Visit note: an outdoor-toy brand that sells only through its own web shop wants a foldable GPS camera quadcopter for first-time pilots, who will film holidays and gardens with it. They plan 100,000 a year. Most returns of their present range are parcel damage, broken arms, and propeller blades refitted in the wrong place.

What they need:

- Data sheet: 3.7 V nominal, 31 W mean draw, 0.23 h (14 minutes) of flight per charge. It carries nothing but its own camera.
- Below 250 g ready to fly, the limit of the lightest drone class.
- At most 350 mm wide over the turning rotors. Folded, blades included, it fits a carton insert of 240 x 110 x 110 mm and stays folded in transit.
- The camera tilts by remote from level to straight down, also while the aircraft stands on a flat floor.
- It holds its position by satellite outdoors, and low down indoors without satellites.
- Control range of 400 m in the open. Their hand controller exists: 2.4 GHz for control, with video to the phone at 5 GHz.
- The pilot can read its heading at dusk.
- Dry weather, 0 to 40 °C.
- An upright drop of 100 mm onto a hard floor, or a push of 8 N at any rotor, does no lasting damage.
- The battery is changed without tools, sold as a spare, and charged on its own from a 5 V USB-C lead (receptacle 8.94 x 3.26 mm). It must pass UN 38.3.
- The returns desk changes a broken arm within 10 minutes with hand tools. Customers change a blade at home and can see which blade belongs where.

We mould, paint, weld plastics and assemble in house. Regular suppliers cover turned and milled parts, die castings, stampings, springs, carbon laminate, foam, rubber, circuit boards, motors, optics and cells.

**Design reasoning**

**What the brief asks of the airframe**

1. **Loads.** The nominal mass is 200 g. My estimate piece by piece is nearer 230 g, so I size with that.
   - Hover takes 0.23 x 9.81 / 4 = 0.56 N per rotor. I plan 1 N at full throttle, 1.8 times the weight in all.
   - The 100 mm drop brings 0.23 x 9.81 x 0.1 = 0.23 J.
   - The 8 N push at a rear rotor, 89 mm from its hinge, gives 710 N mm there. This is the arms' worst case.

**Fitting 130 mm rotors into a 110 mm insert**

2. **Folding arms and blades.** A rigid frame inside 110 mm, with 25 mm motor pods, puts the motors 85 mm apart and limits the rotors to about 85 mm. Ideal hover power rises as the diameter falls: with 5.5 W for electronics, 25.5 x 130 / 85 + 5.5 = 44.5 W, and flight drops to about 10 minutes. With folding arms the motors stand 184 mm apart across and 156 mm lengthwise, and 130 mm rotors fit. A 150 mm rotor would leave only 6 mm between front and rear discs; this one leaves 26 mm.

3. **All four arms fold forward on upright pins.** In forward flight, air drag then presses them onto their open stops. Folding the front arms back and the rear ones forward would put both in the same strip beside the body. Side by side they need at least 16 mm more on each flank, about 130 mm in all. Here the front arms turn 62.4° and the rear ones 127.5°, rear last. The price is length.

4. **Raised motors.** The arms climb about 20°, which puts the blades above 90 mm. Folded blades therefore lie clear over the hood (63 mm).

**Hinges that must not work loose in flight**

5. **A yoke carries each pair of arms.** Screwing the hinges to the thin shells would send arm bending through their seams. Instead, two PA6-GF30 yokes cross the fuselage, each with a left and a right pair of jaws. The jaws' middles are 10.4 mm apart, so 710 N mm becomes 68 N in each. A 2 x 12 steel pin takes that at 68 / 3.14 = 22 MPa in shear.

6. **Detent.** A sprung acetal plunger sits in a V centred 4° past each stop, so it presses the arm onto the stop. Open, 32 N x 5.5 mm x tan 27° gives 90 N mm, against a motor reaction of at most 12 N mm.

7. **Arms.** Each is a hollow ABS beam, roof 1.15 mm and cover 1 mm, with a spar that leads into a thick root block and knuckle.

**Rotors**

8. **Drive.** Ideal hover power is 2.4 W per rotor. If half the shaft power becomes useful, the shaft needs 4.7 W, or 5.6 mN m at 8,000 rpm; the 1504 motor is rated at 6. That 7% rests on a guess: torque and winding heat need a bench test, and a shortfall a stronger motor. Full throttle needs about 10 mN m at 10,600 rpm, against a peak of 12. Two 2 x 5 x 2.5 ball bearings carry each shaft.

9. **Blades.** They swing freely on two hub posts and are flung straight in flight, about 17 N each in hover (0.7 g at 34 mm). Moulded pips match blade to arm: one for anticlockwise, two for clockwise.

**Body, camera and battery**

10. **Body.** Three ABS shells. A 1 mm deck keeps the battery below and the main board above.

11. **Legs.** Two PA6 leaf springs take the landing.

12. **Camera tilt.** The servo is 13.4 mm long along its output axis and a cheek is only 8.7 mm deep, so the servo rides inside the camera. Even 15 g at the rear wall, 22 mm off, needs 3.2 mN m; it gives 8. The tilt axis is 22.3 mm up and the camera sweeps 18.2 mm below it, which leaves about 4 mm.

13. **Battery.** Flight uses 31 x 0.23 = 7.1 Wh; a 2,200 mAh cell holds 8.1 Wh. The pack slides out of the tail between two finger latches. A belly door would cut the floor that carries the legs and the flow camera. Charger, protector and two 15 A fuses sit in the pack.

**Sensing, radio and leads**

14. **Position and heading.** A satellite patch faces up under the hood, and an optical-flow camera looks through the belly. The compass sits in the turret, 31 mm above the main board. The rear motor leads pass about 17 mm from the middle of its board and the steel detent springs 20 mm, so its error at full throttle is still to be found. Green nose lights mark the front, and a lit ring under each motor marks the corners.

15. **Antennas.** A 31 mm quarter-wave whip serves 2.4 GHz at the tail, and a 27 mm half-wave sleeve serves 5 GHz at the nose.

16. **Leads through the hinge.** Three motor leads and three light wires wrap round the knuckle 3.2 mm from the pin. Folding draws 3.2 x 2.23 = 7 mm at the rear and 3.5 mm at the front, taken from a loop inside. The camera's leads pass through its hollow right trunnion.

**Making, at 100,000 a year**

- Injection moulding for all plastic pieces; the volume carries separate moulds for four different arms and covers.
- ABS shells: parted at waist and belly crest, with draft on the walls.
- ABS arms and covers: parted along their twisted seam, so neither needs an undercut there.
- Yokes: a slide at each end forms the jaws and plunger pocket.
- PA6 legs, hubs and blades; blade edges are at least 0.6 mm thick so that they fill.
- Diffusing PC for rings and nose lens; acrylic camera windows, gated on their backs.
- Detent springs: coiled wire. Boards: etched, placed and reflowed.
- Bought: motors, servo, cameras, video module, heat sink, antennas, cell, connectors, pins and 83 screws.

**Assembly**

1. Belly with flow camera and battery plug to the mid shell; legs.
2. Nose, then the camera in its cheeks.
3. Video module, antennas, main board with power button.
4. Yokes, then each finished arm: spring, plunger, knuckle, pin, plugs.
5. Top shell with turret and satellite board: four screws.
6. Propellers, then the battery.

**Service.** For an arm, take out the battery, which covers the two tail screws, undo four screws, lift the top shell, pull the motor and light plugs, and push the pin up through the hole under it. Hold back the sprung plunger as the arm comes out. For a blade, undo two hub screws.

**Check against the brief**

- 3.7 V, 31 W, 0.23 h: not shown. It takes 88% of the cell's nominal energy; the draw, and the cell's yield down to 3.2 V, cold and aged, have to be measured.
- Below 250 g: open. The estimate of about 230 g leaves only 20 g; all pieces, leads and board parts must be weighed.
- 350 mm wide over the rotors: met, 314 mm.
- Carton insert: met, about 214 x 98 x 96 mm in 240 x 110 x 110 mm, with the blades laid together.
- Stays folded: to be tested. The folded detent gives 130 N mm, and a 20 g arm starts to open at roughly 10 g of shock, so the insert needs foam pads that hold arms and blades too; they aren't in the model yet. The folded aircraft leaves them about 6 mm on each side and 14 mm in height.
- Tilt, level to straight down on a flat floor: met, with 4 mm to spare. Tall grass will touch the camera.
- Position hold and heading at dusk: to be tested.
- 2.4 and 5 GHz links: provided. 400 m range: to be tested.
- Dry weather, 0 to 40 °C: to be tested, with the motor bridges as the hot spot.
- 100 mm drop: to be tested. The legs should store about 0.34 J against 0.23 J; whether they stop the fall within the 4 mm under the tilted camera is to be worked out.
- 8 N at a rotor: to be tested. I expect yield from about 10 N at the rear and 12 N at the front. A front arm forced against its folded stop strains the deck from about 9 N.
- Battery sold as a spare and changed without tools: met, by two finger latches. USB-C charging: provided, with a 9.3 x 3.6 mm window. UN 38.3: to be tested.
- Arm change in 10 minutes: to be tested. Blade change and marking: met, by two screws and matching pips.

**Weak spots, still to be put to the buyer**

- A one-metre fall brings 2.3 J, far beyond the legs; an arm will probably break and be replaced.
- Folded, the aircraft tips onto its camera on a slope of about 7°.
- The thick root blocks may show sink marks.

**Open points**

- Missed: the motors must not run while folded, as the blades would strike each other close to the pilot's hands. Before release, the aircraft itself must keep all four off until every arm is open; the model has nothing yet that does this. To be worked out are a sensor that sees each arm on its open stop, its place beside the yoke, its leads to the main board, and a control that heeds it only before take-off, so that a bad contact can't stop a rotor in flight. Magnets could disturb the compass, which is only 31 mm from the rear hinges.

design.py (build123d, millimetres) builds the pieces and their assembly, and ends with product, the parts list, where each made piece names the folder of its shop programs. Its other words: bodies: what moves as one, the first standing still; joins: how the copies of a body hold; joints: a tree, each at 0 in the pose drawn; after: joints that move first; holds_by: the pair that keeps a setting, or hand, or load; stops: copies that meet at the end of a range; followers: pushed along until they touch; springs: their two ends; cables: drawn only; order: each copy with the way it comes from, and how far; show: about six seconds of the product at work; comes_out: pulls right out; limbs: a latch, tab or flap that bends as part of its piece; yearly: how many are made in a year; spec: the ratings, loads, sizes and flows of such a product; drives: what moves each axis; tools: tool points with their payload; balances: it walks, flies, swims or balances. Part 1 of 3:

FILE: design.py
import functools
import math

from build123d import *


# ---- Layout. The nose points to -y, the aircraft's left is +x.
ROTOR_X, ROTOR_Y = 92, 78
WALL, SKIN, ARM_T, COVER_T = 1.2, 1.05, 1.15, 1  # of seats and small pieces, of the shells of fuselage and camera, of the arms and of their covers
HALF = 24  # half the fuselage's width at its waist
CORNER_R, ROOT_R = 0.5, 0.3  # inside the mouldings: between walls, and at the roots of ribs and bosses
SHUT_OFF = 3  # lean of the edges at which a mould's halves shut on each other
FRONT = -73  # where the shells meet the nose bezel

# ---- Fuselage. Seams as (y, z): the waist between top and mid shell, the sill between mid shell and belly.
WAIST = [(FRONT, 55), (-63, 53.8), (-51, 52.6), (-28, 41), (12, 52.5), (18, 53), (41, 42.5), (46.5, 37), (52, 31)]
SILL = [(-52, 21), (-48, 21), (-14, 28), (27, 27), (41, 22), (52, 22)]
PLAN = [(FRONT, 23.4), (-63, HALF), (41, HALF), (46.5, 19.5), (52, 9)]  # (y, half width at the waist)
# Hood: y, height of the crown, the shoulder's x and height, height at the side
HOOD = [(-78, 57.8, 20, 58.2, 52), (-56, 60, 20, 59.6, 53), (-34, 61.8, 18, 58.6, 45), (-12, 62.8, 17, 59.4, 47), (10, 63, 18, 60.8, 55), (32, 59, 18, 56.4, 50), (54, 46, 16, 44, 36)]
TAIL = [(28, 68), (39, 56), (46, 47), (49.3, 39), (50.6, 32.5), (50.3, 21), (46.5, 12.5), (41, 8), (35, 6)]  # (y, z) round the tail
CHANNEL = [(-80, 54.9, 8.7), (-48, 59.2, 9.2), (-8, 63.6, 9.6)]  # down the hood: y, floor, half width
# Mid shell: y, foot of the waist band, then (x, z) of three creases; None stands for the sill
FLANK = [(FRONT, 52.5, (21.4, 46.6), (13.2, 45.4), (9.9, 46.4)), (-63, 47.5, (20.9, 43), (14, 41.4), (9.9, 42.2)), (-51, 47, (20, 38.6), (17, 37.6), (9.9, 37.6)),
         (-48, 45.5, (20.5, 37.5), (19, None), (9.9, None)), (-44, 44, (22.8, 35.5), (22.4, None), (9.9, None)), (-28, 37, (22.9, 34), (22.6, None), (9.9, None)),
         (-14, 41, (23.1, 37.5), (22.8, None), (9.9, None)), (12, 47, (23.2, 43.5), (22.9, None), (9.9, None)), (18, 47, (23.2, 44), (22.9, None), (9.9, None)),
         (27, 44, (23.2, 40), (22.9, None), (9.9, None)), (41, 38, (23.2, 34), (22.9, None), (9.9, None)), (46.5, 34, (18.7, 31), (18.2, None), (6, None)), (52, 29.5, (8.7, 27), (8.3, None), (4, None))]
# Belly: y, x of the rim, then (x, z) of crest and knee, and x of the keel
BELLY = [(-52, 17, (20, 17.5), (19.7, 13.5), 15), (-48, 19, (22.2, 17.5), (21.9, 13.5), 18), (-44, 22.4, (24, 18.5), (23.7, 13.5), 20), (-25, 22.6, (23.6, 22.7), (23.2, 13.5), 20),
         (-14, 22.8, (24, 25), (23.5, 13.5), 20), (-7, 22.8, (24.6, 24.5), (24.2, 14.5), 17), (2, 22.8, (24.6, 24.3), (24.4, 17.2), 16.5), (14, 22.9, (24.6, 24.2), (24.2, 14.5), 16.5),
         (27, 22.9, (24.6, 24), (24, 13.5), 20.5), (41, 22.9, (23.9, 19.5), (23.6, 13), 19), (52, 12, (13.5, 19.5), (13.2, 13), 9)]
KEEL_Z = 7.6
CHIN = [(-42.5, 6), (-50.4, 17.5), (-48, 21), (-48, 32)]  # (y, z)
# Legs: x, y from, y to, z from, z to. Each pair is a leaf spring that stands clear of the keel from its first station on
LEGS = {"front": [(14, -41, -27, 5, KEEL_Z), (20.6, -42, -26, 4.2, 6.6), (23, -42, -26.5, 3.3, 8.2), (31, -41, -29, 0, 5.4), (34.5, -40, -31, 0, 3.6)],
        "rear": [(14, 23, 33, 5, KEEL_Z), (20.6, 23.5, 32.5, 4.2, 6.6), (23, 23.6, 32.4, 3.3, 8.2), (30, 24.3, 31.7, 0, 5.8), (33.5, 25, 31, 0, 4)]}
LEG_POCKET = (21.2, 24)  # where the pocket under each leg begins, and where it is at full depth
BEZEL = [(8.7, 55.5), (11.5, 58.3), (20.8, 58.9), (23.7, 55.1), (21.5, 46.4), (13.2, 45.2), (9.9, 46.6)]  # (x, z) of its left half
BEZEL_FACE = [(13, -77.2), (25, -75.2)]  # (x, y): swept back toward its ends
TURRET_Y, TURRET_D, TURRET_DECK, TURRET_RING_TOP, TURRET_TOP = 12, 24, 65.5, 68.7, 72.2

# ---- Arms, each drawn about its motor's axis with +x outward and the leading edge at -y.
HEADING = {"front": -30, "rear": 36}
ROOT_X = HALF + 0.05  # the root face butts on the waist band
HINGE_X, HINGE_Y = 26.3, {"front": -52, "rear": 18}
POD_D, POD_TIP, POD_SEAM, POD_TOP, RING_TOP = 25, 65, 72, 80.5, 83.5
ARM_RISE = {"front": 21, "rear": 19}
ARM_BANK = {"front": (20, 11), "rear": (34, 14)}  # at root and tip, leading edge up
ARM_TIP, ARM_TIP_HALF = -14, 8  # where the seam levels out for the pod
ARM_UP, ARM_DOWN, ARM_FLARE, ARM_CORNER = 3.4, 3.7, 0.9, 2.4

# ---- Camera, drawn about its tilt axis; the cheeks are drawn about the middle of their round ends.
CHEEK_Y, TILT_Z = -77, 22.3
TILT_AHEAD = 4  # so the camera clears the ground by 4 at every tilt
TILT_Y = CHEEK_Y - TILT_AHEAD
CAMERA_HALF, CAMERA_HIGH, CAMERA_CORNER = 11.5, 16, 4
CAMERA_FRONT = [(0, 0, 0), (-8, 0.25, 0.25), (-12.2, 1, 2.7)]  # y, and how far sides and top stand in
CAMERA_BACK = [(0, 0, 0), (17.2, 0.25, 0.25), (21.8, 1.6, 5.4)]
CHEEK_R, CHEEK_IN, CHEEK_OUT = 11, 12.1, 20.8
CHEEK_BACK, CHEEK_PLATE, GUSSET = 23.4, 1.6, 3.5  # the back plate's rear face, its thickness and its gussets
FACE_Y, FACE_IN = -13, -11  # the raised face, and the inside of the front wall
UPPER_WINDOW = (6, 18.2, 8)  # z, length, height
LOWER_WINDOW = [(-5.2, -2.7), (7.1, -2.7), (8.4, -5.3), (-3.4, -11.6), (-6.9, -11.6), (-8.6, -9)]
FACE_NICK = [(8.5, -8.3), (8.5, -10.2), (7.1, -11.6), (3.4, -11.6)]
LENS_AT, DUMMY_AT, LENS_D = (-5, 6), (-3.7, -7.3), 4.4
PANE, PANE_T = 1, 1.1  # depth of the windows' recesses, and their thickness
PANE_Y = FACE_Y + PANE - PANE_T
PANE_GATES, PANE_SPRUE, PANE_SPRUE_ROOM = {"upper": (7, 5.5), "lower": DUMMY_AT}, 1.2, 2.4  # on the windows' backs; holes in the face clear the scars
WINDOW_RIM, FACE_RIDGE = (0.7, 0.3), [(8.6, -6.9), (0.2, -11.4), (-1.1, -11.4), (8.6, -6.2)]  # width and height of the rim round each window; the ridge under the lower one
TOP_GROOVES = (-4, 0, 4)
CHEEK_RING, CHEEK_GROOVE, CHEEK_LINE = 6, 0.4, [(6, 10.9), (7.3, 10.9), (10.6, 6.3), (17.4, 6.3), (17.4, 5.3), (10.1, 5.3)]

# ---- Surface details
GILL = [(24, -30), (20.4, -27), (18.9, -8), (24, -8)]  # plan of the notch in the hood's shoulder
GILL_Z = (53.6, 56.6)  # its floor at front and rear
BROW = [(9.3, 54.1), (12.2, 56.9), (19.9, 57.3), (21.9, 54.9), (20.7, 54.4), (19.3, 55.9), (12.9, 55.6), (9.9, 52.7)]  # (x, z) of the nose lights
EYE = [(19.9, 53.5), (19.6, 52.2), (15.4, 51.9), (16.1, 49.9), (14.9, 49.2), (12.8, 52.2), (14.3, 54.2)]
LAMP_WELL, LAMP_WELL_DEEP = [(10.4, 54), (12.6, 56.3), (19.6, 56.6), (21.2, 54.7), (20.4, 51), (17.2, 50.7), (16.6, 48.6), (14.4, 48.2), (10.9, 52)], 0.4  # the recess under each brow
GRILLE_SLOTS, GRILLE_PITCH, GRILLE_Z = 8, 2.1, (48.1, 50.6)
PORT, PILOT_LAMP = (7, 21, 5.4, 2.4), (18, 21.4, 1.5)  # on the belly's left flank: y, z and sizes
ARM_VENTS = {"front": [(-4.3, -67, -56), (0, -68, -52), (4.3, -66, -55)], "rear": [(-4.3, -67, -56), (0, -70, -53), (4.3, -67, -55)]}  # y, x from, x to
VENT_W = 1.4
STUDS, STUD_D, STUD_HIGH = [(-24, -5.2), (-34.5, 4.8), (-44, -6), (-52, 5.2)], 1.4, 0.7  # under the rear arms
TOP_FIN = {"front": (-43, 0.5), "rear": (-54.5, -1.5)}  # x, y
FIN_HIGH, LOWER_FIN_X = 5, -39
PIP_D, PIP_HIGH, PIP_PITCH, ARM_PIP, BLADE_PIP = 1.4, 0.3, 2.4, -17, 7  # one pip on anticlockwise blades and their arms, two on the others

# ---- Screws: thread-forming 1.4 in shells and boards, M1.6 in the motors
PILOT, CLEAR, SINK, BOSS = 1.1, 1.6, 3.1, 3.2
COVER_SCREWS = {"front": [(-24, 0), (-46, 0), (-75, 5.3)], "rear": [(-25, 0), (-46, 0), (-74.5, 5.6), (-81.5, -2)]}
COVER_SEAT, COVER_MATE = 2.2, 1.3  # below the arm's seam
POD_SCREW, POD_SEAT = 7.3, 72.2
DECK, DECK_UNDER = 29.8, 28.8
KEEL_SCREW, KEEL_SEAT = (17.6, -26), 19.8  # the belly's front screws, in wells under the keel
BELLY_SCREW = (20.4, 12.6, 27.2)  # its rear ones: x, y, top of the belly's boss
HOOD_SCREW, HOOD_SEAT, FLUTE_W = (22.3, -64.8), 51.1, 2.9  # at the head of a flute in each flank of the nose
TAIL_SCREW, TAIL_SEAT = (6, 39.5), 36
LEG_SCREWS, LEG_SEAT = {"front": (6, -34), "rear": (6, 28)}, 6.4
NOSE_SCREW = (18.5, 49.7)  # x, z
NOSE_WALL = FRONT + WALL
HANGER, HANGER_Z, HANGER_SEAT = (5.5, -53), 37.3, 40  # the camera's two posts
CHEEK_SCREW = (25, 8)  # y, z
CHIN_SCREW, CHIN_SEAT, TONGUE_HALF, TONGUE_T = -45.2, 12.7, 2.8, 1.65  # ties the foot of the camera's bracket to the belly
FLANGE_X, FLANGE_T, FLANGE_Y = 15.8, 1.2, (26.3, 29.3)  # the bracket's flanges: where they run out, and the rear edge of the upper and the lower one
CAMERA_SCREW, CAMERA_MATE = (4.3, 9.4), 11  # x, z; y where the bosses meet

# ---- Arm hinge
# Each arm's knuckle turns on a steel pin between the jaws of a yoke that crosses the fuselage; it stands proud of the root's smooth leading corner
KNUCKLE_R, KNUCKLE_ROOM, KNUCKLE_Z = 4.6, 4.8, (46.4, 55)
PIN_D, PIN_L, BORE_D = 2, 12, 2.12  # ISO 2338
JAW_Z, JAW_PLAY, JAW_SLOT, CAP_Z, CAP_T, CUP_T = (44.6, 56.7), 0.1, 4.2, 56.9, 1.1, 1.7  # a cup on the mid shell and a cap on the top shell shut the pin in
YOKE_END, YOKE_HALF, YOKE_Z, YOKE_DEEP, YOKE_WINDOW = 21.4, 3.3, 49, 6.8, (7.2, 2.3)
EAR_X, EAR_Y, EAR_T = 21.3, (-8.6, 7), 1.5  # the yoke's screws: x, and y from the pins
ROOT_BLOCK = [(2, 2.28), (4.5, 2.28), (8, 2.28), (17, -0.1)]  # along the leading edge from the pin, and how far ahead of that edge; the folded arm stops on it
ROOT_BLOCK_IN, ROOT_ROOF = 2, 2.8
SPAR = [(7, 2.3, 2.2), (15, 4.3, 1.6), (24, 4.3, 1.6), (36, 3.2, 2)]  # carries the block on inside the arm: from the pin, its width, its height over the underside
# Detent: a plunger of 30 to 50 N bears on the flank of a V, which is centred a little past each stop and so presses the arm onto it
NOTCH_APEX, NOTCH_FLANK, NOTCH_PAST, CAM_TOP = (2.9, 3.5), 23, 4, 51.4  # open and folded
NOSE_R, PLUNGER_L, PLUNGER_HIGH = 2.2, 3, 4.6
PLUNGER_SPIGOT, PLUNGER_CORE = (2.3, 1), (-0.6, 1.8)  # diameter and length; x and diameter
SPRING_WIRE, SPRING_D, SPRING_COILS, SPRING_FREE, SPRING_SEAT = 0.8, 4.2, 6.5, 11.6, 8.2
PLUNGER_X = HINGE_X - (NOTCH_APEX[0] * math.cos(math.radians(NOTCH_FLANK)) + NOSE_R) / math.cos(math.radians(NOTCH_FLANK + NOTCH_PAST))
PLUNGER_LIFT = round(PLUNGER_X - HINGE_X + KNUCKLE_R + NOSE_R, 1)
SPRING_FITTED = PLUNGER_X - PLUNGER_L - SPRING_SEAT
# The six leads, twisted into one bundle, wrap round the knuckle's core in a gallery above the cam
BUNDLE_D, CORE_R, GALLERY_END, WRAP_R = 2.1, 2, 252, 3.2
FORK_X, FRONT_FORK = 11, (17.5, -36, 43.5)  # the forks that grip them in the fuselage: on the yoke, and on the mid shell
CLAMP_X, CLAMP, CLAMP_SLIT = -35, (6, 11, 5.6), 0.5  # foam that grips the leads in each arm; the cover squeezes it by a quarter
LANES = (-3.4, 3.8)  # where motor and light leads run

# ---- Pod and rotor
POD_FLOOR, POD_UNDER, MOTOR_Z, MOTOR_TOP = 78.7, 77.4, 79.7, 91
MOTOR_D, MOTOR_BASE, STATOR_D, SHAFT_D, MOTOR_PCD = 20, 13, 15, 2, 9  # 1504 outrunner; its mount is three M1.6 on a 9 circle
MOTOR_HOLES, POD_LIGHTS, POD_LIGHT_R, LEAD_R = (60, 180, 300), (48, 128, 232, 312), 8.4, 8.3
BEARING_D, BEARING_W, BEARING_Z = 5, 2.5, (0.6, 5.8)  # 2 x 5 x 2.5
POD_BOARD_D, POD_BOARD_Z, POD_NOTCH = 21.4, 73.6, (5, 6)
PIVOT_R, HUB_UNDER, HUB_TOP, HUB_POST, EYE_D, EYE_T = 6, 2.2, 4, 3.4, 6.6, 2  # hub and blade roots
# Blade, from its pivot: x, chord, pitch in degrees, how far the chord's middle lies ahead, its height, thickness
BLADE = [(2.3, 4, 0, 0, 1, 1.8), (7, 6.4, 7, 0, 1.2, 1.5), (14, 12, 17, -0.3, 1.8, 1.2), (22, 15.6, 17, -0.8, 1.9, 1.1), (31, 15.4, 13.5, -0.8, 1.9, 1.05),
         (40, 13.8, 11, -0.8, 2, 1), (48, 11.4, 9.5, -1, 2.2, 0.95), (55, 8, 8.5, -1.4, 2.4, 0.9), (59, 3.6, 8, -2.2, 2.5, 0.8)]
BLADE_EDGE = 0.6  # blunt enough to fill in the mould
CAMBER, ROTOR_POSE = 0.04, 10
HUB_WEB, BLADE_SWING = (4.4, 10), 108.5  # the web between the blades, which stops their swing
BLADE_STOWED, STOWED_HEADINGS = 85, (152, -28, 95, 85)  # how far the blades are swung for carrying, and where each pair then points

# ---- Boards and what lies inside
BOARD_T, MAIN_T = 0.8, 1
MAIN, MAIN_Z, MAIN_SCREWS, MAIN_REST = (19.5, -25, 35), 33.5, [(16.5, -22), (16.5, 32)], 0.4  # half width, y from, y to
MOTOR_SOCKET_X, MOTOR_SOCKET_Y, MOTOR_SOCKET_PITCH, MOTOR_PLUG_TOP = 11.6, {"front": -8.2, "rear": 9}, 2.5, 50  # keyed and latched, three poles of 6.5 A
LIGHT_SOCKETS, SUPPLY_AT = {"front": (9.8, -16), "rear": (15.4, 25.2)}, (3, -22.4)
SOCKETS = {"nose": (9.8, -21.6), "servo": (-9.8, -21.6), "video": (0, -15.2), "satellite": (8.5, 28.5), "turret": (-8.5, 28.5), "antenna": (-8.6, 17.5)}
BAROMETER_AT = (10, 18.2)
GPS_SOCKET, NOSE_PADS, POD_PADS, TAB_X, TAB_Y = -8.6, (13.5, 49.7), -1.5, 4, -9.7
GPS_Y, GPS_Z, GPS_SIZE, GPS_SCREW, PATCH, PATCH_FEED = -26, 50.8, (30, 24), 12.4, (18, 4), 1.5
VIDEO_Y, VIDEO_Z, VIDEO_SIZE, VIDEO_SCREW = -37.5, 32.6, (22, 19), (8.8, 7.3)
VIDEO_CAN, HEAT_SINK, HEAT_SINK_FINS = 2.8, (14, 14, 6), 7
TURRET_BOARD_D, TURRET_SCREW, TURRET_WIRE = 20.6, 5.5, -4.5
SPRUE_Y, SPRUE_D, SPRUE_ROOM = -8.7, 1.8, 3.2  # the top shell's gate, on the turret's deck; a notch in the board clears its scar
NOSE_BOARD = [(20.3, 54.4), (20.3, 47.8), (11, 47.8), (9, 51)]  # (x, z)
BUTTON_Y, BUTTON_D, BUTTON_TOP, SWITCH_H, SWITCH_BODY, SWITCH_STEM, SWITCH_TRAVEL = 29, 5.6, 60.8, 9.5, 3.5, 3.5, 0.25
BUTTON_KEEPERS, BUTTON_STROKE = 3.5, 0.5  # where its four ribs end, below its top; its foot then stops on the switch's body
FLOW_Y, FLOW_W, FLOW_LENS = -17, 8, 5
BELLY_FLOOR = KEEL_Z + SKIN * 1.03
BELLY_VENTS = [-8 + 3.4 * k for k in range(8)]
NECK_X, NECK = -14.2, (6.4, -28, 34)  # the window that the camera's leads and their plugs pass: width, rear end, top
SUPPLY_SLOT = (0, -24, 11, 4.4)
DECK_WINDOW, DECK_WINDOWS, VIDEO_WINDOW, TAIL_WINDOW = (35, 15), (-11, 6, 22.6), (13, 14), (15, 38.6, 9, 6)
VIDEO_ANTENNA, VIDEO_SLEEVE, VIDEO_WHIP = (10, -63.5, 50.5), (3, 14), (1.4, 13)  # a half wave at 5.5 GHz, across the nose: where it begins; diameters and lengths
RADIO_ANTENNA, RADIO_SLEEVE, RADIO_WHIP = (-15.5, 44.5, 42.5), (1.6, 3), (0.8, 31)  # a quarter wave at 2.44 GHz, across the tail
MODULE_BODY, MODULE_Y = 8, (3.6, 6, 6.8)  # camera module: its square body; where barrel, body and board end
SERVO = (-5, 8.4, -4, 12, 4.1)  # x from, x to, y from, y to, half height
SERVO_FORK = (-2.5, 7)  # steadies the servo's far end from the camera's back wall: x, half height
TRUNNION_D, TRUNNION_END, SPLINE_D, SPLINE_TEETH = 6.6, 10.1, 3, 12  # spline of a 2 g servo

# ---- Battery
PACK_HALF, PACK_FRONT, PACK_Z, PACK_SEAM, PACK_WALL = 18.3, -23, (13.1, 28.5), 21, 0.95
PACK_NOSE, PACK_BEVEL, LEAD_IN = (1, 1.7), (0.9, 0.5), 30  # chamfers of its corners and of its upper and lower edge; the slant of the bay's guides
PACK_PLAN = [(PACK_HALF - PACK_NOSE[0], PACK_FRONT), (PACK_HALF, PACK_FRONT + PACK_NOSE[1]), (PACK_HALF, 46), (9.5, 50.3)]
CELL, CELL_Y, TAPE_T = (34, 50, 12), 19.5, 0.3
THERMISTOR, CHARGE_LAMP = (-10, 23.5), (8.5, -19.6)  # x, z on the cell's end; x, y
PACK_BOARD, PACK_BOARD_Y, PACK_BOARD_Z, PACK_SCREWS = (33.6, 14), -14.6, 18.4, [(-14.3, -10), (8.3, -10)]
PACK_REST = (14, -20.4)
USB_C = (9.3, 3.6)  # window for a USB-C receptacle, 8.94 x 3.26
LATCH_X, LATCH_Y, BARB, BARB_Y, PAD_Y, PAD_X = (19.4, 21.2), 22.5, 0.75, (31, 33.8), (35.9, 43.5), 25
CATCH_X, CATCH_PLAY, LATCH_ROOT, LATCH_SWING = 21.3, 0.45, 5.5, 4.5  # the barb catches by 0.65, and lets go under about 3.5 N on its pad
SOCKET, PLUG_Y, PLUG_SCREW, CONTACT_PITCH = (13, 6, 4.4), -26.2, 9.5, 6
PLUG_GUSSET, PLUG_GUSSET_T = 14, 0.9  # how far it runs ahead of each of the plug's posts, and its thickness at the top


# ---------------------------------------------------------------- features

def along(table, at):
    """The value of a polyline table at a place."""
    (a, u), (b, v) = next((pair for pair in zip(table, table[1:]) if at <= pair[1][0]), table[-2:])
    return u + (v - u) * (at - a) / (b - a)


def slope(degrees):
    return math.tan(math.radians(degrees))


def polar(r, degrees, x=0, y=0):
    return x + r * math.cos(math.radians(degrees)), y + r * math.sin(math.radians(degrees))


def both(half):
    """A symmetric outline from its +x half."""
    return [*half, *((-x, v) for x, v in reversed(half))]


def inset(points, by):
    """A clockwise outline moved inward, with mitred corners."""
    out = []
    for a, b, c in zip([points[-1], *points], points, [*points[1:], points[0]]):
        n, m = (Vector(q[1] - p[1], p[0] - q[0]).normalized() for p, q in ((a, b), (b, c)))
        move = (n + m) * (by / (1 + n.dot(m)))
        out.append((b[0] + move.X, b[1] + move.Y))
    return out


def facets(sections):
    """A ruled loft through polygons."""
    return Solid.make_loft([Wire.make_polygon(points) for points in sections], ruled=True)


def place(axis, u, v, w):
    """The point (u, v) of an outline that stands at w along the axis."""
    return {"x": (w, u, v), "y": (u, w, v), "z": (u, v, w)}[axis]


def prism(axis, outline, start, end, taper=0):
    """An outline drawn along an axis; a clockwise one narrows by taper on its way."""
    if taper:
        return facets([[place(axis, *p, start) for p in outline], [place(axis, *p, end) for p in inset(outline, taper)]])
    return Solid.extrude(Face(Wire.make_polygon([place(axis, *p, start) for p in outline])), place(axis, 0, 0, end - start))


def rib(u0, u1, v0, v1, start, end, draft=0.7, axis="z"):
    """A block that is as given at its end and grows by its draft toward its start."""
    (u0, u1), (v0, v1) = sorted((u0, u1)), sorted((v0, v1))
    return prism(axis, [(u0, v0), (u0, v1), (u1, v1), (u1, v0)], end, start, -abs(end - start) * slope(draft))


def post(u, v, d, start, end, draft=0.7, axis="z"):
    """A boss or core pin that is d across at its end and grows by its draft toward its start."""
    plane, length = Plane(place(axis, u, v, end), z_dir=place(axis, 0, 0, start - end)), abs(end - start)
    return Solid.make_cone(d / 2, d / 2 + length * slope(draft), length, plane) if draft else Solid.make_cylinder(d / 2, length, plane)


def pilot(u, v, mouth, floor, d=PILOT, axis="z"):
    """The cored hole for a thread-forming screw."""
    return post(u, v, d - 0.04, mouth, floor, 0.6, axis)


def turned(profile, x=0, y=0):
    """An (r, z) profile revolved about an upright axis."""
    return Solid.revolve(Face(Wire.make_polygon([(x + r, y, z) for r, z in profile])), 360, Axis((x, y, 0), (0, 0, 1)))


def corners(shape, inside=True, least=35):
    """The edges at which two faces meet in an inside corner, or an outside one, that turns by so many degrees or more."""
    faces = {}
    for face in shape.faces():
        for edge in face.edges():
            faces.setdefault(edge, []).append(face)
    found = ShapeList()
    for edge, (one, *other) in faces.items():
        if other and edge.length > 0.01:
            n, m = one.normal_at(edge @ 0.5), other[0].normal_at(edge @ 0.5)
            if n.get_angle(m) > least and (n.cross(m).dot(edge % 0.5) < 0) == inside:
                found.append(edge)
    return found


def eased(room, where, r=CORNER_R, least=35):
    """A solid with those edges rounded whose middles lie where asked; as a room, it leaves round inside corners in a moulding."""
    room = room.solid()
    return room.fillet(r, [edge for edge in corners(room, False, least) if where(edge @ 0.5)])


def roots(shape, z, half):
    """The edges at which ribs and bosses stand on a level floor, within so far of the middle."""
    return [edge for edge in corners(shape, least=80) if abs((edge @ 0).Z - z) + abs((edge @ 0.5).Z - z) < 0.01 and abs((edge @ 0.5).X) < half]


# ---------------------------------------------------------------- skins; with a wall, each gives the room inside

def tail_outline(wall=0):
    return prism("x", inset([(-90, 68), *TAIL, (-90, 6)], wall), -40, 40)


def hood(wall=0):
    sections = []
    for y, crown, x, shoulder, side in HOOD:
        lean = 1.15 if y > TURRET_Y else 1.03
        half = [(x / 2, crown - (crown - shoulder) * 0.2 - wall * lean), (x - wall * 0.5, shoulder - wall * lean), (HALF + 1.5 - wall * 0.85, side - wall * 0.7)]
        points = [(u, y, z) for u, z in [*((-u, z) for u, z in reversed(half)), (0, crown - wall * lean), *half]]
        corners = [points[-1], (HALF + 3, y, 20), (-HALF - 3, y, 20), points[0]]
        sections.append(Wire([Edge.make_spline(points, parameters=[0, 1.1, 2.1, 3.1, 4.1, 5.1, 6.2]), *(Edge.make_line(p, q) for p, q in zip(corners, corners[1:]))]))
    return Solid.make_loft(sections)


def channel(wall=0):
    return facets([[(x, y, z) for x, z in both([(half + 8 + wall * 0.5, floor + 8 - wall), (half + wall * 0.5, floor - wall)])] for y, floor, half in CHANNEL])


@functools.cache
def top_skin(wall=0):
    sections = []
    for y, z in WAIST:
        half, low = along(PLAN, y) - wall * (0.8 if y > 41 else 1), z - bool(wall)
        y -= wall * (y == FRONT or y > 41) + wall * 0.4 * (y == 41)
        sections.append([(x, y, v) for x, v in both([(half - (70 - z) * slope(1.5), 70), (half, low)])])
    roof = hood(wall) if wall else hood().fuse(*sides([rib(16, 30, y - JAW_SLOT - CAP_T, y + KNUCKLE_ROOM + CAP_T, 40, CAP_Z + CAP_T, 5) for y in HINGE_Y.values()]))
    return (facets(sections) & tail_outline(wall) & roof) - channel(wall)


@functools.cache
def mid_skin(wall=0):
    sections = []
    for y, band, *creases in FLANK:
        half, waist = along(PLAN, y), along(WAIST, y)
        outline = both([(half, waist), (half - (waist - band) * slope(1.5), band), *((x, z or along(SILL, y)) for x, z in creases)])
        if wall:
            outline = [(x + 0.08 * math.copysign(1, x), waist + 3) if k in (0, 9) else (x, z) for k, (x, z) in enumerate(inset(outline, wall * (0.8 if y > 41 else 1.04)))]
            y += wall * {FRONT: WALL / SKIN, -51: 0.8, -48: 1, -44: 0.4, 41: -0.4, 46.5: -1, 52: -1}.get(y, 0)
        lean = slope(0.8) * (wall > 0 and not sections)  # draft of the front wall
        sections.append([(x, y - (z - NOSE_BOARD[1][1]) * lean, z) for x, z in outline])
    return facets(sections) & (rib(-40, 40, -90, TAIL[5][0] - wall, 70, 20, 1.5) if wall else tail_outline())


@functools.cache
def belly_skin(wall=0):
    sections = []
    for y, rim, crest, knee, keel in BELLY:
        sill = along(SILL, y)
        half = [(rim, sill), crest, knee, (keel, KEEL_Z)]
        if wall:
            inner = inset(both(half), wall * 1.03)
            side = min(rim - wall * 0.9, inner[2][0] + 0.2)
            half = [(side, sill + 1), (side - 0.2, inner[2][1]), (min(inner[3][0], side - 1), inner[3][1])]
            y += wall * {-52: 0.6, -48: 0.6, -44: 0.4, 52: -0.6}.get(y, 0)
        sections.append([(x, y, z) for x, z in both(half)])
    chin = [(y + wall * 1.25, z) for y, z in CHIN[:1]] + [(-48 + wall + 0.1, 14.6 - wall * 0.1), (-48 + wall - 0.2, 32)] if wall else CHIN
    return facets(sections) & prism("x", [*chin, (60, 32), (60, 6)], -40, 40) & tail_outline(wall)


def leg_skin(rows):
    sections = []
    for x, y0, y1, z0, z1 in rows:
        edge = (z1 - z0) * 0.35
        sections.append([(x, y, z) for y, z in ((y0, z0), (y0 + 0.15, z1 - edge), (y0 + edge, z1), (y1 - edge, z1), (y1 - 0.15, z1 - edge), (y1, z0))])
    for section, way in ((sections[0], 1), (sections[-1], -1)):
        section[:] = [(x + way * (z - section[0][2]) * 0.2, y, z) for x, y, z in section]
    return facets(sections)


def to_arm(kind, x, y):
    """A place of the aircraft's left side in its arm's coordinates."""
    return tuple(Vector(x - ROTOR_X, y - math.copysign(ROTOR_Y, HEADING[kind])).rotate(Axis.Z, -HEADING[kind]))[:2]


def arm_half(kind, x):
    """Half the arm's width; the leading edge runs through the hinge's axis."""
    hinge = to_arm(kind, HINGE_X, HINGE_Y[kind])
    return along([(hinge[0], -hinge[1]), (ARM_TIP, ARM_TIP_HALF)], x)


def arm_rows(kind, wall=0):
    """Stations from root to pod, each as its leading and its trailing edge: x, y, and the heights of seam, top and underside."""
    skew, (root_bank, tip_bank) = slope(HEADING[kind]), map(slope, ARM_BANK[kind])
    root = (ROOT_X + wall * 1.3 - ROTOR_X) / math.cos(math.radians(HEADING[kind]))
    rows = []
    for at, flare in ((root, 1 - wall * 0.5), (root + 6 - wall * 1.3, 0)):
        row = []
        for side in (-1, 1):
            x = at
            for _ in range(3):
                y = side * (arm_half(kind, x) + flare * ARM_FLARE * (side > 0) - wall)
                x = at + skew * y
            z = POD_SEAM + (x - ARM_TIP) * slope(ARM_RISE[kind]) - y * root_bank
            row.append((x, y, z, z + ARM_UP + flare * ARM_FLARE - wall * 1.2, z - ARM_DOWN - flare * ARM_FLARE + wall * 1.2))
        rows.append(row)
    half = ARM_TIP_HALF - wall
    rows.append([(ARM_TIP, y, POD_SEAM, POD_SEAM + ARM_UP - y * tip_bank - wall * 1.1, POD_SEAM - ARM_DOWN - y * tip_bank + wall * 1.1) for y in (-half, half)])
    rows.append([(-2, y, POD_SEAM, POD_SEAM + 5.6 - y * 0.1 - wall * 1.1, POD_SEAM - 2.4 - y * 0.05 + wall * 1.1) for y in (-half + 0.4, half - 0.4)])
    return rows


@functools.cache
def arm_skin(kind, side, wall=0):
    """The blade of the arm above (1) or below (-1) its seam."""
    sections = []
    for k, row in enumerate(arm_rows(kind, wall)):
        seam, face = ([Vector(x, y, z) for x, y, z in ((e[0], e[1], e[column]) for e in row)] for column in (2, 3 if side > 0 else 4))
        across, up = (face[1] - face[0]) / (row[1][1] - row[0][1]), Vector(0, 0, side)
        seam = [p - up * bool(wall) for p in seam]
        face = [p + Vector(slope(1.5) * (k == 0) * (p - q).length, 0, 0) + across * way * 0.25 for p, q, way in zip(face, seam, (1, -1))]
        knee = [q + (p - q) * (0.55 if wall else 0.3) for p, q in zip(face, seam)]
        flat = [p + (face[1] - face[0]).normalized() * way * (ARM_CORNER - wall * 0.7) for p, way in zip(face, (1, -1))]
        sections.append(Wire([Edge.make_line(seam[0], knee[0]), Edge.make_bezier(knee[0], face[0], flat[0]), Edge.make_line(*flat),
                              Edge.make_bezier(flat[1], face[1], knee[1]), Edge.make_line(knee[1], seam[1]), Edge.make_line(seam[1], seam[0])]))
    return Solid.make_loft(sections, ruled=True)


def pod_cone(wall=0):
    r, tip = POD_D / 2 - wall, POD_TIP + wall * 1.1
    points = [(3.6, 0, tip + 1.1), (r - 0.1 - wall * 0.2, 0, POD_SEAM - 0.8 + wall * 0.45), (r, 0, POD_SEAM + bool(wall)), (0, 0, POD_SEAM + bool(wall)), (0, 0, tip)]
    edges = [Edge.make_tangent_arc(points[-1], (1, 0, 0), points[0]), *(Edge.make_line(p, q) for p, q in zip(points, points[1:]))]
    return Solid.revolve(Face(Wire(edges)), 360, Axis.Z)


def camera_outline(side=0, top=0, wall=0):
    x, z, c = CAMERA_HALF - side, CAMERA_HIGH - top, CAMERA_CORNER - side * 0.5
    return inset(both([(x - c, z), (x, z - c), (x, c - z), (x - c, -z)]), wall)


def camera_skin(rows, wall=0):
    way = math.copysign(1, rows[-1][0])
    return facets([[(x, y - way * shift, z) for x, z in camera_outline(side, top, wall)] for (y, side, top), shift in zip(rows, (bool(wall), wall * 0.4, wall))])


# ---------------------------------------------------------------- fuselage

def sides(solids):
    """Features of the left side with their twins on the right."""
    return [*solids, *(s.mirror(Plane.YZ) for s in solids)]


def stadium(u, v, length, width, upright=False):
    """Outline of a small slot with chamfered ends."""
    a, b, c = length / 2, width / 2, width * 0.3
    points = [(-a, b - c), (c - a, b), (a - c, b), (a, b - c), (a, c - b), (a - c, -b), (c - a, -b), (-a, c - b)]
    return [(u + q, v - p) if upright else (u + p, v + q) for p, q in points]


def gill(grow=0):
    lean = (GILL_Z[1] - GILL_Z[0]) / (GILL[2][1] - GILL[0][1])
    floor = [(x, y, GILL_Z[0] + (y - GILL[0][1]) * lean - grow) for x, y in inset(GILL, -grow)]
    return facets([floor, [(x, y, 66) for x, y in inset(GILL, -grow - 2)]])


def hood_tab():
    """The top shell's front boss, which reaches down into a notch of the mid shell's rim."""
    x, y = HOOD_SCREW
    return rib(x - BOSS / 2, x + FLUTE_W / 2, y - BOSS / 2, y + BOSS / 2, 60, HOOD_SEAT + WALL, 0.5)


def hood_notch():
    x, y = HOOD_SCREW
    return rib(x - 3, HALF + 1, y - BOSS / 2 - 0.15, y + BOSS / 2 + 0.15, 58, HOOD_SEAT + WALL, 1)


def flute(grow=0):
    (x, y), r = HOOD_SCREW, FLUTE_W / 2 + grow
    return post(x, y, 2 * r, 40, HOOD_SEAT + grow, 0.6).fuse(rib(x + 0.3, HALF + 1, y - r + 0.05, y + r - 0.05, 40, HOOD_SEAT + grow, 0.6))


def hinge_room(y, start, end, grow=0):
    """The slot in a shell's wall for knuckle and jaws."""
    return [post(HINGE_X, y, 2 * (KNUCKLE_ROOM + grow), start, end, SHUT_OFF), rib(17, HINGE_X - 1, y - JAW_SLOT - grow, y + JAW_SLOT + grow, start, end, SHUT_OFF)]


def lead_room(y, grow=0):
    """Widens the top shell's slot where the leads come in."""
    return rib(17, HALF + 0.3 + grow, y, y + KNUCKLE_ROOM + grow, 45, CAP_Z + grow, SHUT_OFF)


def make_top_shell():
    with BuildPart() as shell:
        # hood with gills, spine, turret drum and the caps over the hinges
        add(top_skin())
        add(sides([gill()]), mode=Mode.SUBTRACT)
        add(facets([[(x, y, z) for x, z in ((-0.9, foot), (-0.3, foot + high), (0.3, foot + high), (0.9, foot))] for y, foot, high in ((-34, 60.2, 0.6), (-14, 62.2, 1.2), (2, 62.4, 1.4))]))  # spine
        add(turned([(0, 60), (TURRET_D / 2 + 1.2, 60), (TURRET_D / 2 + 0.15, 63.4), (TURRET_D / 2, TURRET_DECK), (0, TURRET_DECK)], 0, TURRET_Y))
        add(sides([post(HINGE_X, y, 2 * KNUCKLE_R - 0.2, CAP_Z, CAP_Z + CAP_T, 6) for y in HINGE_Y.values()]))
        # hollow, with bosses and guide ribs
        room = eased(top_skin(SKIN), lambda p: p.Z > along(WAIST, p.Y) + 1 and (abs(p.X) < 13 and FRONT + 2 < p.Y < 0 or abs(p.X) > 22 and p.Y > 0))  # beside the channel and under the rear shoulders
        add(room.cut(*sides([gill(SKIN * 0.95)])), mode=Mode.SUBTRACT)
        add(eased(post(0, TURRET_Y, TURRET_D - 2 * SKIN, 56, TURRET_DECK - WALL, 1.5), lambda p: p.Z > 60), mode=Mode.SUBTRACT)
        inner = [post(*TAIL_SCREW, BOSS + 0.2, 60, TAIL_SEAT + WALL, 0.6), hood_tab(), post(GPS_SCREW, GPS_Y, BOSS, 64, GPS_Z)]
        y = HINGE_Y["front"] + 18.5  # backs the wall where the front arm's root stops on it
        inner.append(facets([[(x, y + v, z) for x, v in ((reach, -half), (reach, half), (23.3, half), (23.3, -half))] for z, reach, half in ((along(WAIST, y) + 0.8, 21.4, 0.5), (64, 15, 0.7))]))
        for y in (-17, 0):  # ribs that guide the shell into the mid shell
            inner += [rib(21.5, 22.6, y - 0.55, y + 0.55, 60, along(WAIST, y) - 1.5, 0.6), rib(22, 23.3, y - 0.5, y + 0.5, 60, along(WAIST, y) + 0.4, 0.6)]
        ceiling = (hood(SKIN / 2) & tail_outline(SKIN / 2)) - channel(SKIN / 2) - sides([gill(SKIN / 2)])
        add([solid for feature in sides(inner) for solid in (feature & ceiling).solids()])
        for y in HINGE_Y.values():
            add(sides([*hinge_room(y, 45, CAP_Z), lead_room(y)]), mode=Mode.SUBTRACT)
        # holes for screws, the turret's cable and the button
        add(sides([pilot(*TAIL_SCREW, TAIL_SEAT, TAIL_SEAT + 6), pilot(*HOOD_SCREW, HOOD_SEAT, HOOD_SEAT + 4.6), pilot(GPS_SCREW, GPS_Y, GPS_Z - 1, GPS_Z + 4.5), post(TURRET_SCREW, TURRET_Y, CLEAR, 62, 67, 0)]), mode=Mode.SUBTRACT)
        add([prism("z", stadium(0, TURRET_Y + TURRET_WIRE, 9, 3.8), 62, 67), post(0, BUTTON_Y, BUTTON_D + 0.5, 55, 63, 1)], mode=Mode.SUBTRACT)
    return shell.part


def hinge_cup(y):
    """Under the lower jaw; the pin stands on it."""
    top = JAW_Z[0]
    return [post(HINGE_X, y, 2 * KNUCKLE_R - 1.35, top, top - CUP_T, 20), rib(20, HINGE_X - 1.5, y - JAW_SLOT + 0.75, y + JAW_SLOT - 0.75, top, top - CUP_T, 20)]


def neck_window():
    width, end, top = NECK
    plan = [(NECK_X - width / 2, -53), (NECK_X - width / 2, end), (NECK_X + width / 2, end), (NECK_X + width / 2, -53)]
    return facets([[(*p, z) for p in inset(plan, by)] for z, by in ((19, -0.25), (DECK_UNDER + 0.5, -0.1), (top, (top - DECK_UNDER - 0.5) * slope(SHUT_OFF) - 0.1))])


def cradle(antenna, along_x, d, foot):
    """A rib with a half-round seat for an antenna that lies across the fuselage."""
    x, y, z = antenna
    return rib(x + along_x - 0.6, x + along_x + 0.6, y - d / 2 - 1, y + d / 2 + 1, foot, z - 0.1 * d) - post(y, z, d + 0.06, -30, 30, 0, "x")


def battery_bay():
    """Under the deck, inside the skirts, and open toward the tail."""
    plan = both([(21.7, 60), (21.7, 11), (21.6, -14), (21.25, -43.4), (18.2, -46.8)])
    return [eased(prism("z", plan, DECK_UNDER, 10, -0.25), lambda p: p.Z > 10.1 and p.Y < 59), rib(-30, 30, SILL[-2][0], 60, 10, DECK_UNDER, 1)]


def nose_notch():
    """The front wall is lowered for the lights, the grille and the bezel's bosses."""
    x, z = NOSE_SCREW
    return prism("y", both([(21.7, 58), (21.5, 52), (x + 1.9, 52), (x + 1.8, z - 1.8), (x - 1.8, z - 1.8), (x - 1.9, 52), (8.9, 52), (8.8, GRILLE_Z[0])]), FRONT - 1, NOSE_WALL + 0.1)


def make_mid_shell():
    with BuildPart() as shell:
        add(mid_skin())
        add(sides([solid for y in HINGE_Y.values() for solid in hinge_cup(y)]))
        # a deck parts the electronics from the battery
        add(eased(mid_skin(SKIN) & rib(-40, 40, -90, 60, DECK, 70, 0), lambda p: p.Z < DECK + 0.01 or p.Y < NOSE_WALL + 0.5 and p.Z < GRILLE_Z[0]), mode=Mode.SUBTRACT)
        add(battery_bay(), mode=Mode.SUBTRACT)
        add(nose_notch(), mode=Mode.SUBTRACT)
        # bosses for the yokes and the hood, forks for the front arms' leads, the video antenna's cradle
        x, y, z = FRONT_FORK
        fork = rib(x - BUNDLE_D / 2 - 1.1, HALF, y - 0.5, y + 0.5, DECK - 0.1, z + 1.3, 0.5) - rib(x - BUNDLE_D / 2, x + BUNDLE_D / 2, y - 2, y + 2, z + 2, z - BUNDLE_D / 2, 2)
        ears = [(EAR_X, y + v) for y in HINGE_Y.values() for v in EAR_Y]
        x, y = HOOD_SCREW
        inner = [fork, rib(x - 2.5, HALF, y - 2.5, y + 2.5, 40, HOOD_SEAT + WALL, 0.5), *(post(x, y, BOSS - 0.2, DECK - 0.1, YOKE_Z, 0.5) for x, y in ears), *(rib(x, HALF, y - 0.9, y + 0.9, DECK - 0.1, YOKE_Z - 0.1, 0.5) for x, y in ears)]
        add([solid for feature in [*sides(inner), *(cradle(VIDEO_ANTENNA, -u, VIDEO_SLEEVE[0], 40) for u in (3, 11))] for solid in (feature & mid_skin(SKIN / 2)).solids()])
        add(sides([*(pilot(x, y, YOKE_Z + 1, YOKE_Z - 3.1) for x, y in ears), flute(), hood_notch(), post(*HOOD_SCREW, CLEAR, 48, 54, 0)]), mode=Mode.SUBTRACT)
        for y in HINGE_Y.values():  # a hole in each cup lets the pin be pushed out
            add(sides([*hinge_room(y, 58, JAW_Z[0]), post(HINGE_X, y, PIN_D - 0.8, 42, 46, 0)]), mode=Mode.SUBTRACT)
        # bosses for boards, belly, tail and camera; cable slots
        posts = [(x, y, MAIN_Z) for x, y in MAIN_SCREWS] + [(VIDEO_SCREW[0], VIDEO_Y + way * VIDEO_SCREW[1], VIDEO_Z) for way in (-1, 1)]
        add(sides([post(x, y, BOSS + 0.2, DECK - 0.1, top, 1) for x, y, top in posts] + [post(*KEEL_SCREW, BOSS, DECK_UNDER + 0.1, KEEL_SEAT + WALL, 0.6)]))
        add(sides([post(x, y, PILOT, top + 1, DECK_UNDER - 1, 0) for x, y, top in posts] + [pilot(*KEEL_SCREW, KEEL_SEAT, KEEL_SEAT + 7)]), mode=Mode.SUBTRACT)
        x, y, z = BELLY_SCREW
        add(sides([rib(x - 1.8, 22.2, y - 1.8, y + 1.8, DECK_UNDER + 0.1, z), post(*TAIL_SCREW, SINK + 2.1, DECK - 0.1, TAIL_SEAT + WALL, 1), post(*HANGER, 3.8, 38.9, HANGER_Z, 1), post(*HANGER, 3.8, 38.7, HANGER_SEAT, 1)]))
        add(sides([post(x, y, CLEAR, 26, 31, 0), post(*TAIL_SCREW, SINK, 28, TAIL_SEAT, 1), post(*TAIL_SCREW, CLEAR, 35, 39, 0), post(*HANGER, CLEAR, 36, 41, 0)]), mode=Mode.SUBTRACT)
        add(rib(-4, 4, MAIN[2] - 0.7, MAIN[2] + 0.4, DECK - 0.1, MAIN_Z))  # backs the board under the power button
        add(sides([rib(MAIN[0] - 1.3, 22.5, MAIN_REST - 0.5, MAIN_REST + 0.5, DECK - 0.1, MAIN_Z)]))  # and between the motors' sockets
        add([cradle(RADIO_ANTENNA, u, RADIO_WHIP[0], DECK - 0.1) for u in (5, 26)])
        fillet([edge for z in (DECK, DECK_UNDER) for edge in roots(shell.part, z, MAIN[0]) if edge.is_closed or (edge @ 0.5).Y > MAIN[2] - 1], ROOT_R)
        add([prism("z", stadium(*SUPPLY_SLOT), DECK_UNDER - 1, DECK + 1), neck_window()], mode=Mode.SUBTRACT)
        with BuildSketch(Plane.XY.offset(DECK_UNDER - 0.1)):  # windows that lighten the deck and air the boards
            with Locations(*[(0, y) for y in DECK_WINDOWS]):
                RectangleRounded(*DECK_WINDOW, 2.5)
            with Locations((0, VIDEO_Y)):
                RectangleRounded(*VIDEO_WINDOW, 2.5)
            with Locations(*[(way * TAIL_WINDOW[0], TAIL_WINDOW[1]) for way in (1, -1)]):
                RectangleRounded(*TAIL_WINDOW[2:], 2.5)
        extrude(amount=DECK - DECK_UNDER + 0.2, mode=Mode.SUBTRACT)
    return shell.part


def belly_port():
    """Two open windows in the left flank; nothing is fitted behind them."""
    return [prism("x", stadium(*PORT), 21, 26, -0.15), post(*PILOT_LAMP, 26, 21, 1.5, "x")]


def latch_notch():
    y, sill = PAD_Y[0] - 0.6, PACK_Z[0] - 0.2
    return prism("x", [(y - 8.6, 30), (60, 30), (60, sill), (y + (PACK_SEAM - sill) * slope(SHUT_OFF), sill), (y, PACK_SEAM)], -40, 40)


def chin_pocket(grow=0):
    """Takes the tongue of the camera's bracket."""
    return rib(-TONGUE_HALF - 0.2 - grow, TONGUE_HALF + 0.2 + grow, -53, CHIN_SCREW + 2.1 + grow, 5, CHIN_SEAT + grow, 1)


def bay_guide(y, top):
    """A slanted rib that leads the battery's nose to the middle of the bay."""
    x, far = PACK_HALF + 0.35, HALF
    run = (far - x) / slope(LEAD_IN)
    return prism("z", [(x, y - 0.8), (x, y), (far, y + run), (far, y + run - 2), (x + 1, y - 0.8)], top, 5, -0.12)


def plug_gusset(foot):
    """Backs a post of the battery's plug against the push and pull on its blades."""
    top, sections = PACK_BOARD_Z + MAIN_T - 0.4, []
    for z, ahead in ((foot, PLUG_GUSSET), (top, 2)):
        half = PLUG_GUSSET_T / 2 + (top - z) * slope(0.6)
        sections.append([(PLUG_SCREW + u, PLUG_Y - v, z) for u, v in both([(half, 1), (half, ahead)])])
    return facets(sections)

def make_belly():
    with BuildPart() as belly:
        add(belly_skin())
        add(eased(belly_skin(SKIN), lambda p: p.Z < BELLY_FLOOR + 0.1, least=25), mode=Mode.SUBTRACT)
        # the battery's rails, guides and catches; bosses for deck, plug and legs
        foot, rail, catch = KEEL_Z + 0.6, PACK_Z[0] - 0.05, BARB_Y[1] + CATCH_PLAY
        x, y, z = BELLY_SCREW
        add(sides([rib(CATCH_X - 1, LATCH_X[1] + BARB + 0.3, BARB_Y[0] - 1, catch + 0.3, 30, PACK_Z[0], 0.5)]), mode=Mode.SUBTRACT)
        ribs = [rib(PACK_HALF + 0.4, 26, y - 1.6, y + 1.6, 5, z, 0.5), rib(CATCH_X, 26, catch, PAD_Y[0], 5, PACK_SEAM, 0.5), *(bay_guide(v, PACK_SEAM - 0.7) for v in (-18, y + 1.6))]
        ribs.append(facets([[(u, v, w) for u, w in ((11.42, 5), (11.5, top), (12.5, top), (12.58, 5))] for v, top in ((PACK_FRONT, rail), (29, rail), (PAD_Y[0] + 2, rail - 0.6))]))
        ribs.append(post(*KEEL_SCREW, SINK + 2, 5, KEEL_SEAT + WALL, 0.6))
        chin = [rib(-TONGUE_HALF - 1.4, TONGUE_HALF + 1.4, -52, CHIN_SCREW + 3.3, 5, CHIN_SEAT + WALL), rib(-BOSS / 2, BOSS / 2, -52, CHIN_SCREW + BOSS / 2, CHIN_SEAT, CHIN_SEAT + 5)]
        add([solid for feature in [*sides(ribs), *chin] for solid in (feature & belly_skin(SKIN / 2)).solids()])
        add([chin_pocket(), pilot(0, CHIN_SCREW, CHIN_SEAT - 1, CHIN_SEAT + 4.1)], mode=Mode.SUBTRACT)
        add(sides([post(PLUG_SCREW, PLUG_Y, BOSS + 0.2, foot, PACK_BOARD_Z + MAIN_T, 0.8)] + [post(u, v, BOSS + 0.2, foot, 12.4) for u, v in LEG_SCREWS.values()]))
        add(sides([pilot(u, v, top + 1, top - 4.5) for u, v, top in ((PLUG_SCREW, PLUG_Y, PACK_BOARD_Z + MAIN_T), BELLY_SCREW)]), mode=Mode.SUBTRACT)
        add(sides([post(u, v, PILOT, 6, 11.4, 0) for u, v in LEG_SCREWS.values()] + [post(*TAIL_SCREW, SINK + 0.6, 14, 5, 1), post(*KEEL_SCREW, SINK, 5, KEEL_SEAT, 0.6), post(*KEEL_SCREW, CLEAR, 5, KEEL_SEAT + 2, 0)]), mode=Mode.SUBTRACT)
        with BuildSketch(Plane.XY.offset(foot)):  # fence round the flow camera
            with Locations((0, FLOW_Y)):
                Rectangle(FLOW_W + 2.2, FLOW_W + 2.2)
                Rectangle(FLOW_W + 0.2, FLOW_W + 0.2, mode=Mode.SUBTRACT)
        extrude(amount=2.4)
        fillet([edge for edge in roots(belly.part, BELLY_FLOOR, 13) if (edge @ 0.5).Y > CHIN_SCREW + 5], ROOT_R)
        add(sides([plug_gusset(foot)]))
        with BuildSketch(Plane.XY.offset(KEEL_Z - 1)):  # its window and the vents
            with Locations((0, FLOW_Y)):
                Circle(FLOW_LENS / 2 + 0.15)
            with Locations(*[(0, y) for y in BELLY_VENTS]):
                SlotOverall(17, VENT_W)
        extrude(amount=3, mode=Mode.SUBTRACT)
        add([latch_notch(), *belly_port()], mode=Mode.SUBTRACT)
    return belly.part


def leg_rows(kind):
    return [*((-x, *rest) for x, *rest in reversed(LEGS[kind])), *LEGS[kind]]


def leg_room(kind):
    """The pocket under a leg; it deepens gradually, outboard of where the leg bends most."""
    rows = LEGS[kind]
    stations = [(x, *(along([(row[0], row[k]) for row in rows], x) for k in range(1, 5))) for x in (*LEG_POCKET, rows[-2][0])]
    return leg_skin([(x, y0 + WALL, y1 - WALL, z0 - 1.5, z1 - WALL * 1.1 if k else z0 - 0.1) for k, (x, y0, y1, z0, z1) in enumerate(stations)])


def legs(kind):
    x, y = LEG_SCREWS[kind]
    with BuildPart() as pair:
        add(leg_skin(leg_rows(kind)))
        add(sides([leg_room(kind), post(x, y, CLEAR, 4, 9, 0), post(x, y, SINK, 4, LEG_SEAT, 2)]), mode=Mode.SUBTRACT)  # cored from below
    return pair.part


def make_front_legs():
    return legs("front")


def make_rear_legs():
    return legs("rear")


def nose_front():
    """All that lies behind the bezel's face."""
    return prism("z", both([(BEZEL_FACE[1][0], FRONT + 5), *reversed(BEZEL_FACE)]), 40, 65)


def nose_lights(play=0):
    """The three light strips, as they pass through the bezel."""
    brow = [*BROW, *((-x, z) for x, z in reversed(BROW))]
    return [prism("y", inset(outline, play), FRONT - 1, FRONT - 5, 0.08) for outline in (brow, EYE, [(-x, z) for x, z in reversed(EYE)])]


def make_nose_bezel():
    x, z = NOSE_SCREW
    with BuildPart() as bezel:
        add(prism("y", both(BEZEL), FRONT, FRONT - 4.4, 0.5) & nose_front())
        add(prism("y", inset(both(BEZEL), 1.05), FRONT, FRONT - 1.1, 0.05), mode=Mode.SUBTRACT)  # seat of the lens's flange
        add(sides([post(x, z, BOSS, FRONT - 1.2, NOSE_WALL - 0.15, 1, "y")]))
        add(sides([post(x, z, PILOT, FRONT + 2, FRONT - 2.5, 0, "y")]), mode=Mode.SUBTRACT)
        add(nose_lights(-0.06), mode=Mode.SUBTRACT)
        add(sides([prism("y", LAMP_WELL, FRONT - 1, FRONT - 5) - nose_front().translate((0, LAMP_WELL_DEEP, 0))]), mode=Mode.SUBTRACT)
        for k in range(GRILLE_SLOTS):
            x = (k - (GRILLE_SLOTS - 1) / 2) * GRILLE_PITCH
            add(rib(x - 0.5, x + 0.5, *GRILLE_Z, FRONT - 0.5, FRONT - 4.5, 0.7, "y"), mode=Mode.SUBTRACT)
    return bezel.part


def make_nose_lens():
    flange = both([(9.2, 54.3), (12, 57.1), (20.1, 57.6), (22.3, 54.9), (21.5, 51.6), (16.7, 51.6), (16.6, 48.7), (14.4, 48.7), (11.5, 51.4)])
    with BuildPart() as lens:
        add(nose_lights())
        add(nose_front(), mode=Mode.INTERSECT)
        add(prism("y", flange, FRONT - 0.03, FRONT - 1.07))
    return lens.part


def make_turret_ring():
    with BuildPart() as ring:
        with BuildSketch(Plane.XZ):
            r, high = TURRET_D / 2, TURRET_RING_TOP - TURRET_DECK
            Polygon((r - 1.5, 0), (r, 0), (r - 0.1, high), (r - 1.55, high), align=None)
        revolve(axis=Axis.Z)
    return ring.part


def make_turret_cap():
    r, high, seat = TURRET_D / 2 - 0.1, TURRET_TOP - TURRET_RING_TOP, TURRET_DECK + BOARD_T - TURRET_RING_TOP
    with BuildPart() as cap:
        with BuildSketch(Plane.XZ) as section:
            Polygon((0, high), (0, high - WALL), (r - 2.7, high - WALL), (r - 2.6, -0.8), (r - 1.6, -0.8), (r - 1.55, 0), (r, 0), (r - 0.3, high), align=None)
            fillet(section.vertices().group_by(Axis.Y)[-1].sort_by(Axis.X)[-1], 1.2)
        revolve(axis=Axis.Z)
        add(sides([post(TURRET_SCREW, 0, BOSS, high - 1, seat)]))
        add(sides([post(TURRET_SCREW, 0, PILOT, seat - 1, seat + 4, 0)]), mode=Mode.SUBTRACT)
    return cap.part


def make_power_button():
    """Drawn from the top of the switch's stem, on which it rests."""
    high, foot, r = BUTTON_TOP - MAIN_Z - MAIN_T - SWITCH_H, SWITCH_BODY + BUTTON_STROKE - SWITCH_H, BUTTON_D / 2
    with BuildPart() as button:
        with BuildSketch(Plane.XZ) as section:
            bore = SWITCH_STEM / 2 + 0.1
            Polygon((0, high), (0, high - WALL), (1.2, high - WALL), (1.35, 0), (bore, 0), (bore + 0.05, foot + 0.3), (bore + 0.25, foot), (r + 0.1, foot), (r - 0.12, high), align=None)
            fillet(section.vertices().group_by(Axis.Y)[-1].sort_by(Axis.X)[-1], 0.6)
        revolve(axis=Axis.Z)
        keeper = rib(r - 0.4, r + 0.9, -0.35, 0.35, foot, high - BUTTON_KEEPERS, 0.5)
        add([keeper.rotate(Axis.Z, 45 + 90 * k) for k in range(4)])  # keep it captive under the hood
    return button.part


# ---------------------------------------------------------------- arms

def spin(kind, hand):
    """1 if the rotor turns anticlockwise, seen from above; diagonal partners match."""
    return hand if kind == "rear" else -hand


def arm_seam(kind, x, y, column=2):
    """Height of the seam between arm and cover; column 3 gives the top, 4 the underside."""
    rows, low, high = arm_rows(kind), -1, 1
    a, b = next((a, b) for a, b in zip(rows, rows[1:]) if x < along([(e[1], e[0]) for e in b], y))
    for _ in range(30):
        t = (low + high) / 2
        edges = [[p + (q - p) * t for p, q in zip(e, f)] for e, f in zip(a, b)]
        low, high = (t, high) if along([(e[1], e[0]) for e in edges], y) < x else (low, t)
    return along([(e[1], e[column]) for e in edges], y)


def arm_middle(kind, x, y):
    """Halfway between roof and floor."""
    return (arm_seam(kind, x, y, 3) - ARM_T + arm_seam(kind, x, y, 4) + COVER_T) / 2


def edge_slant(kind):
    """How far the leading edge turns from the arm's axis."""
    return math.degrees(math.atan(arm_half(kind, 0) - arm_half(kind, 1)))


def fold_angle(kind):
    """The arm is folded when its leading edge lies along the fuselage, against the stop."""
    return round(90 + HEADING[kind] + edge_slant(kind), 1)


def at_pin(kind, turn=0):
    """The hinge's axis in the arm's coordinates."""
    return Location((*to_arm(kind, HINGE_X, HINGE_Y[kind]), 0), (0, 0, turn))


def by_pin(kind, u, v):
    """A place u along the leading edge from the hinge's axis, and v behind that edge."""
    return tuple((at_pin(kind, edge_slant(kind)) * Location((u, v))).position)[:2]


def root_block(kind, grow=0):
    """A knee that leads the arm's bending into the whole height of the knuckle."""
    (_, _), (knee, _), _, (end, _) = ROOT_BLOCK
    lower = [(0, KNUCKLE_Z[0]), (knee, KNUCKLE_Z[0] + 0.1), (end, arm_seam(kind, *by_pin(kind, end, ROOT_BLOCK_IN), 4) + 2.5)]
    sections = []
    for u, ahead in ROOT_BLOCK:
        low = max(along(lower, u), KNUCKLE_Z[0]) - 3 * grow
        top = arm_seam(kind, *by_pin(kind, u, ROOT_BLOCK_IN), 3) + 0.1 if u < end else arm_seam(kind, *by_pin(kind, u, 0)) + 0.9
        lean, edge = (top - low) * slope(-SHUT_OFF if grow else 0.7), top - 0.7
        outline = [(lean - ahead - grow, low), (-ahead - grow, edge), *(((0.7 - ahead, top), (ROOT_BLOCK_IN, top)) if not grow else ((ROOT_BLOCK_IN, edge),)), (ROOT_BLOCK_IN - abs(lean), low)]
        sections.append([(*by_pin(kind, u + (z - top) * slope(1) * (u == end), v), z) for v, z in outline])
    return facets(sections)


def root_pocket(kind):
    """Cores the root block out from below."""
    roof = arm_seam(kind, *by_pin(kind, KNUCKLE_R, 0)) + 0.2
    return rib(KNUCKLE_R, ROOT_BLOCK[2][0] + 1.5, -0.5, 0.4, 44, roof, 0.6).moved(at_pin(kind, edge_slant(kind)))


def jaw_room(kind, grow=0):
    """Round the knuckle and the upper jaw; it opens upward from the leads' gallery."""
    low = CAM_TOP - 1
    return post(*by_pin(kind, 0, 0), 2 * (KNUCKLE_ROOM + grow), 64, low, SHUT_OFF)
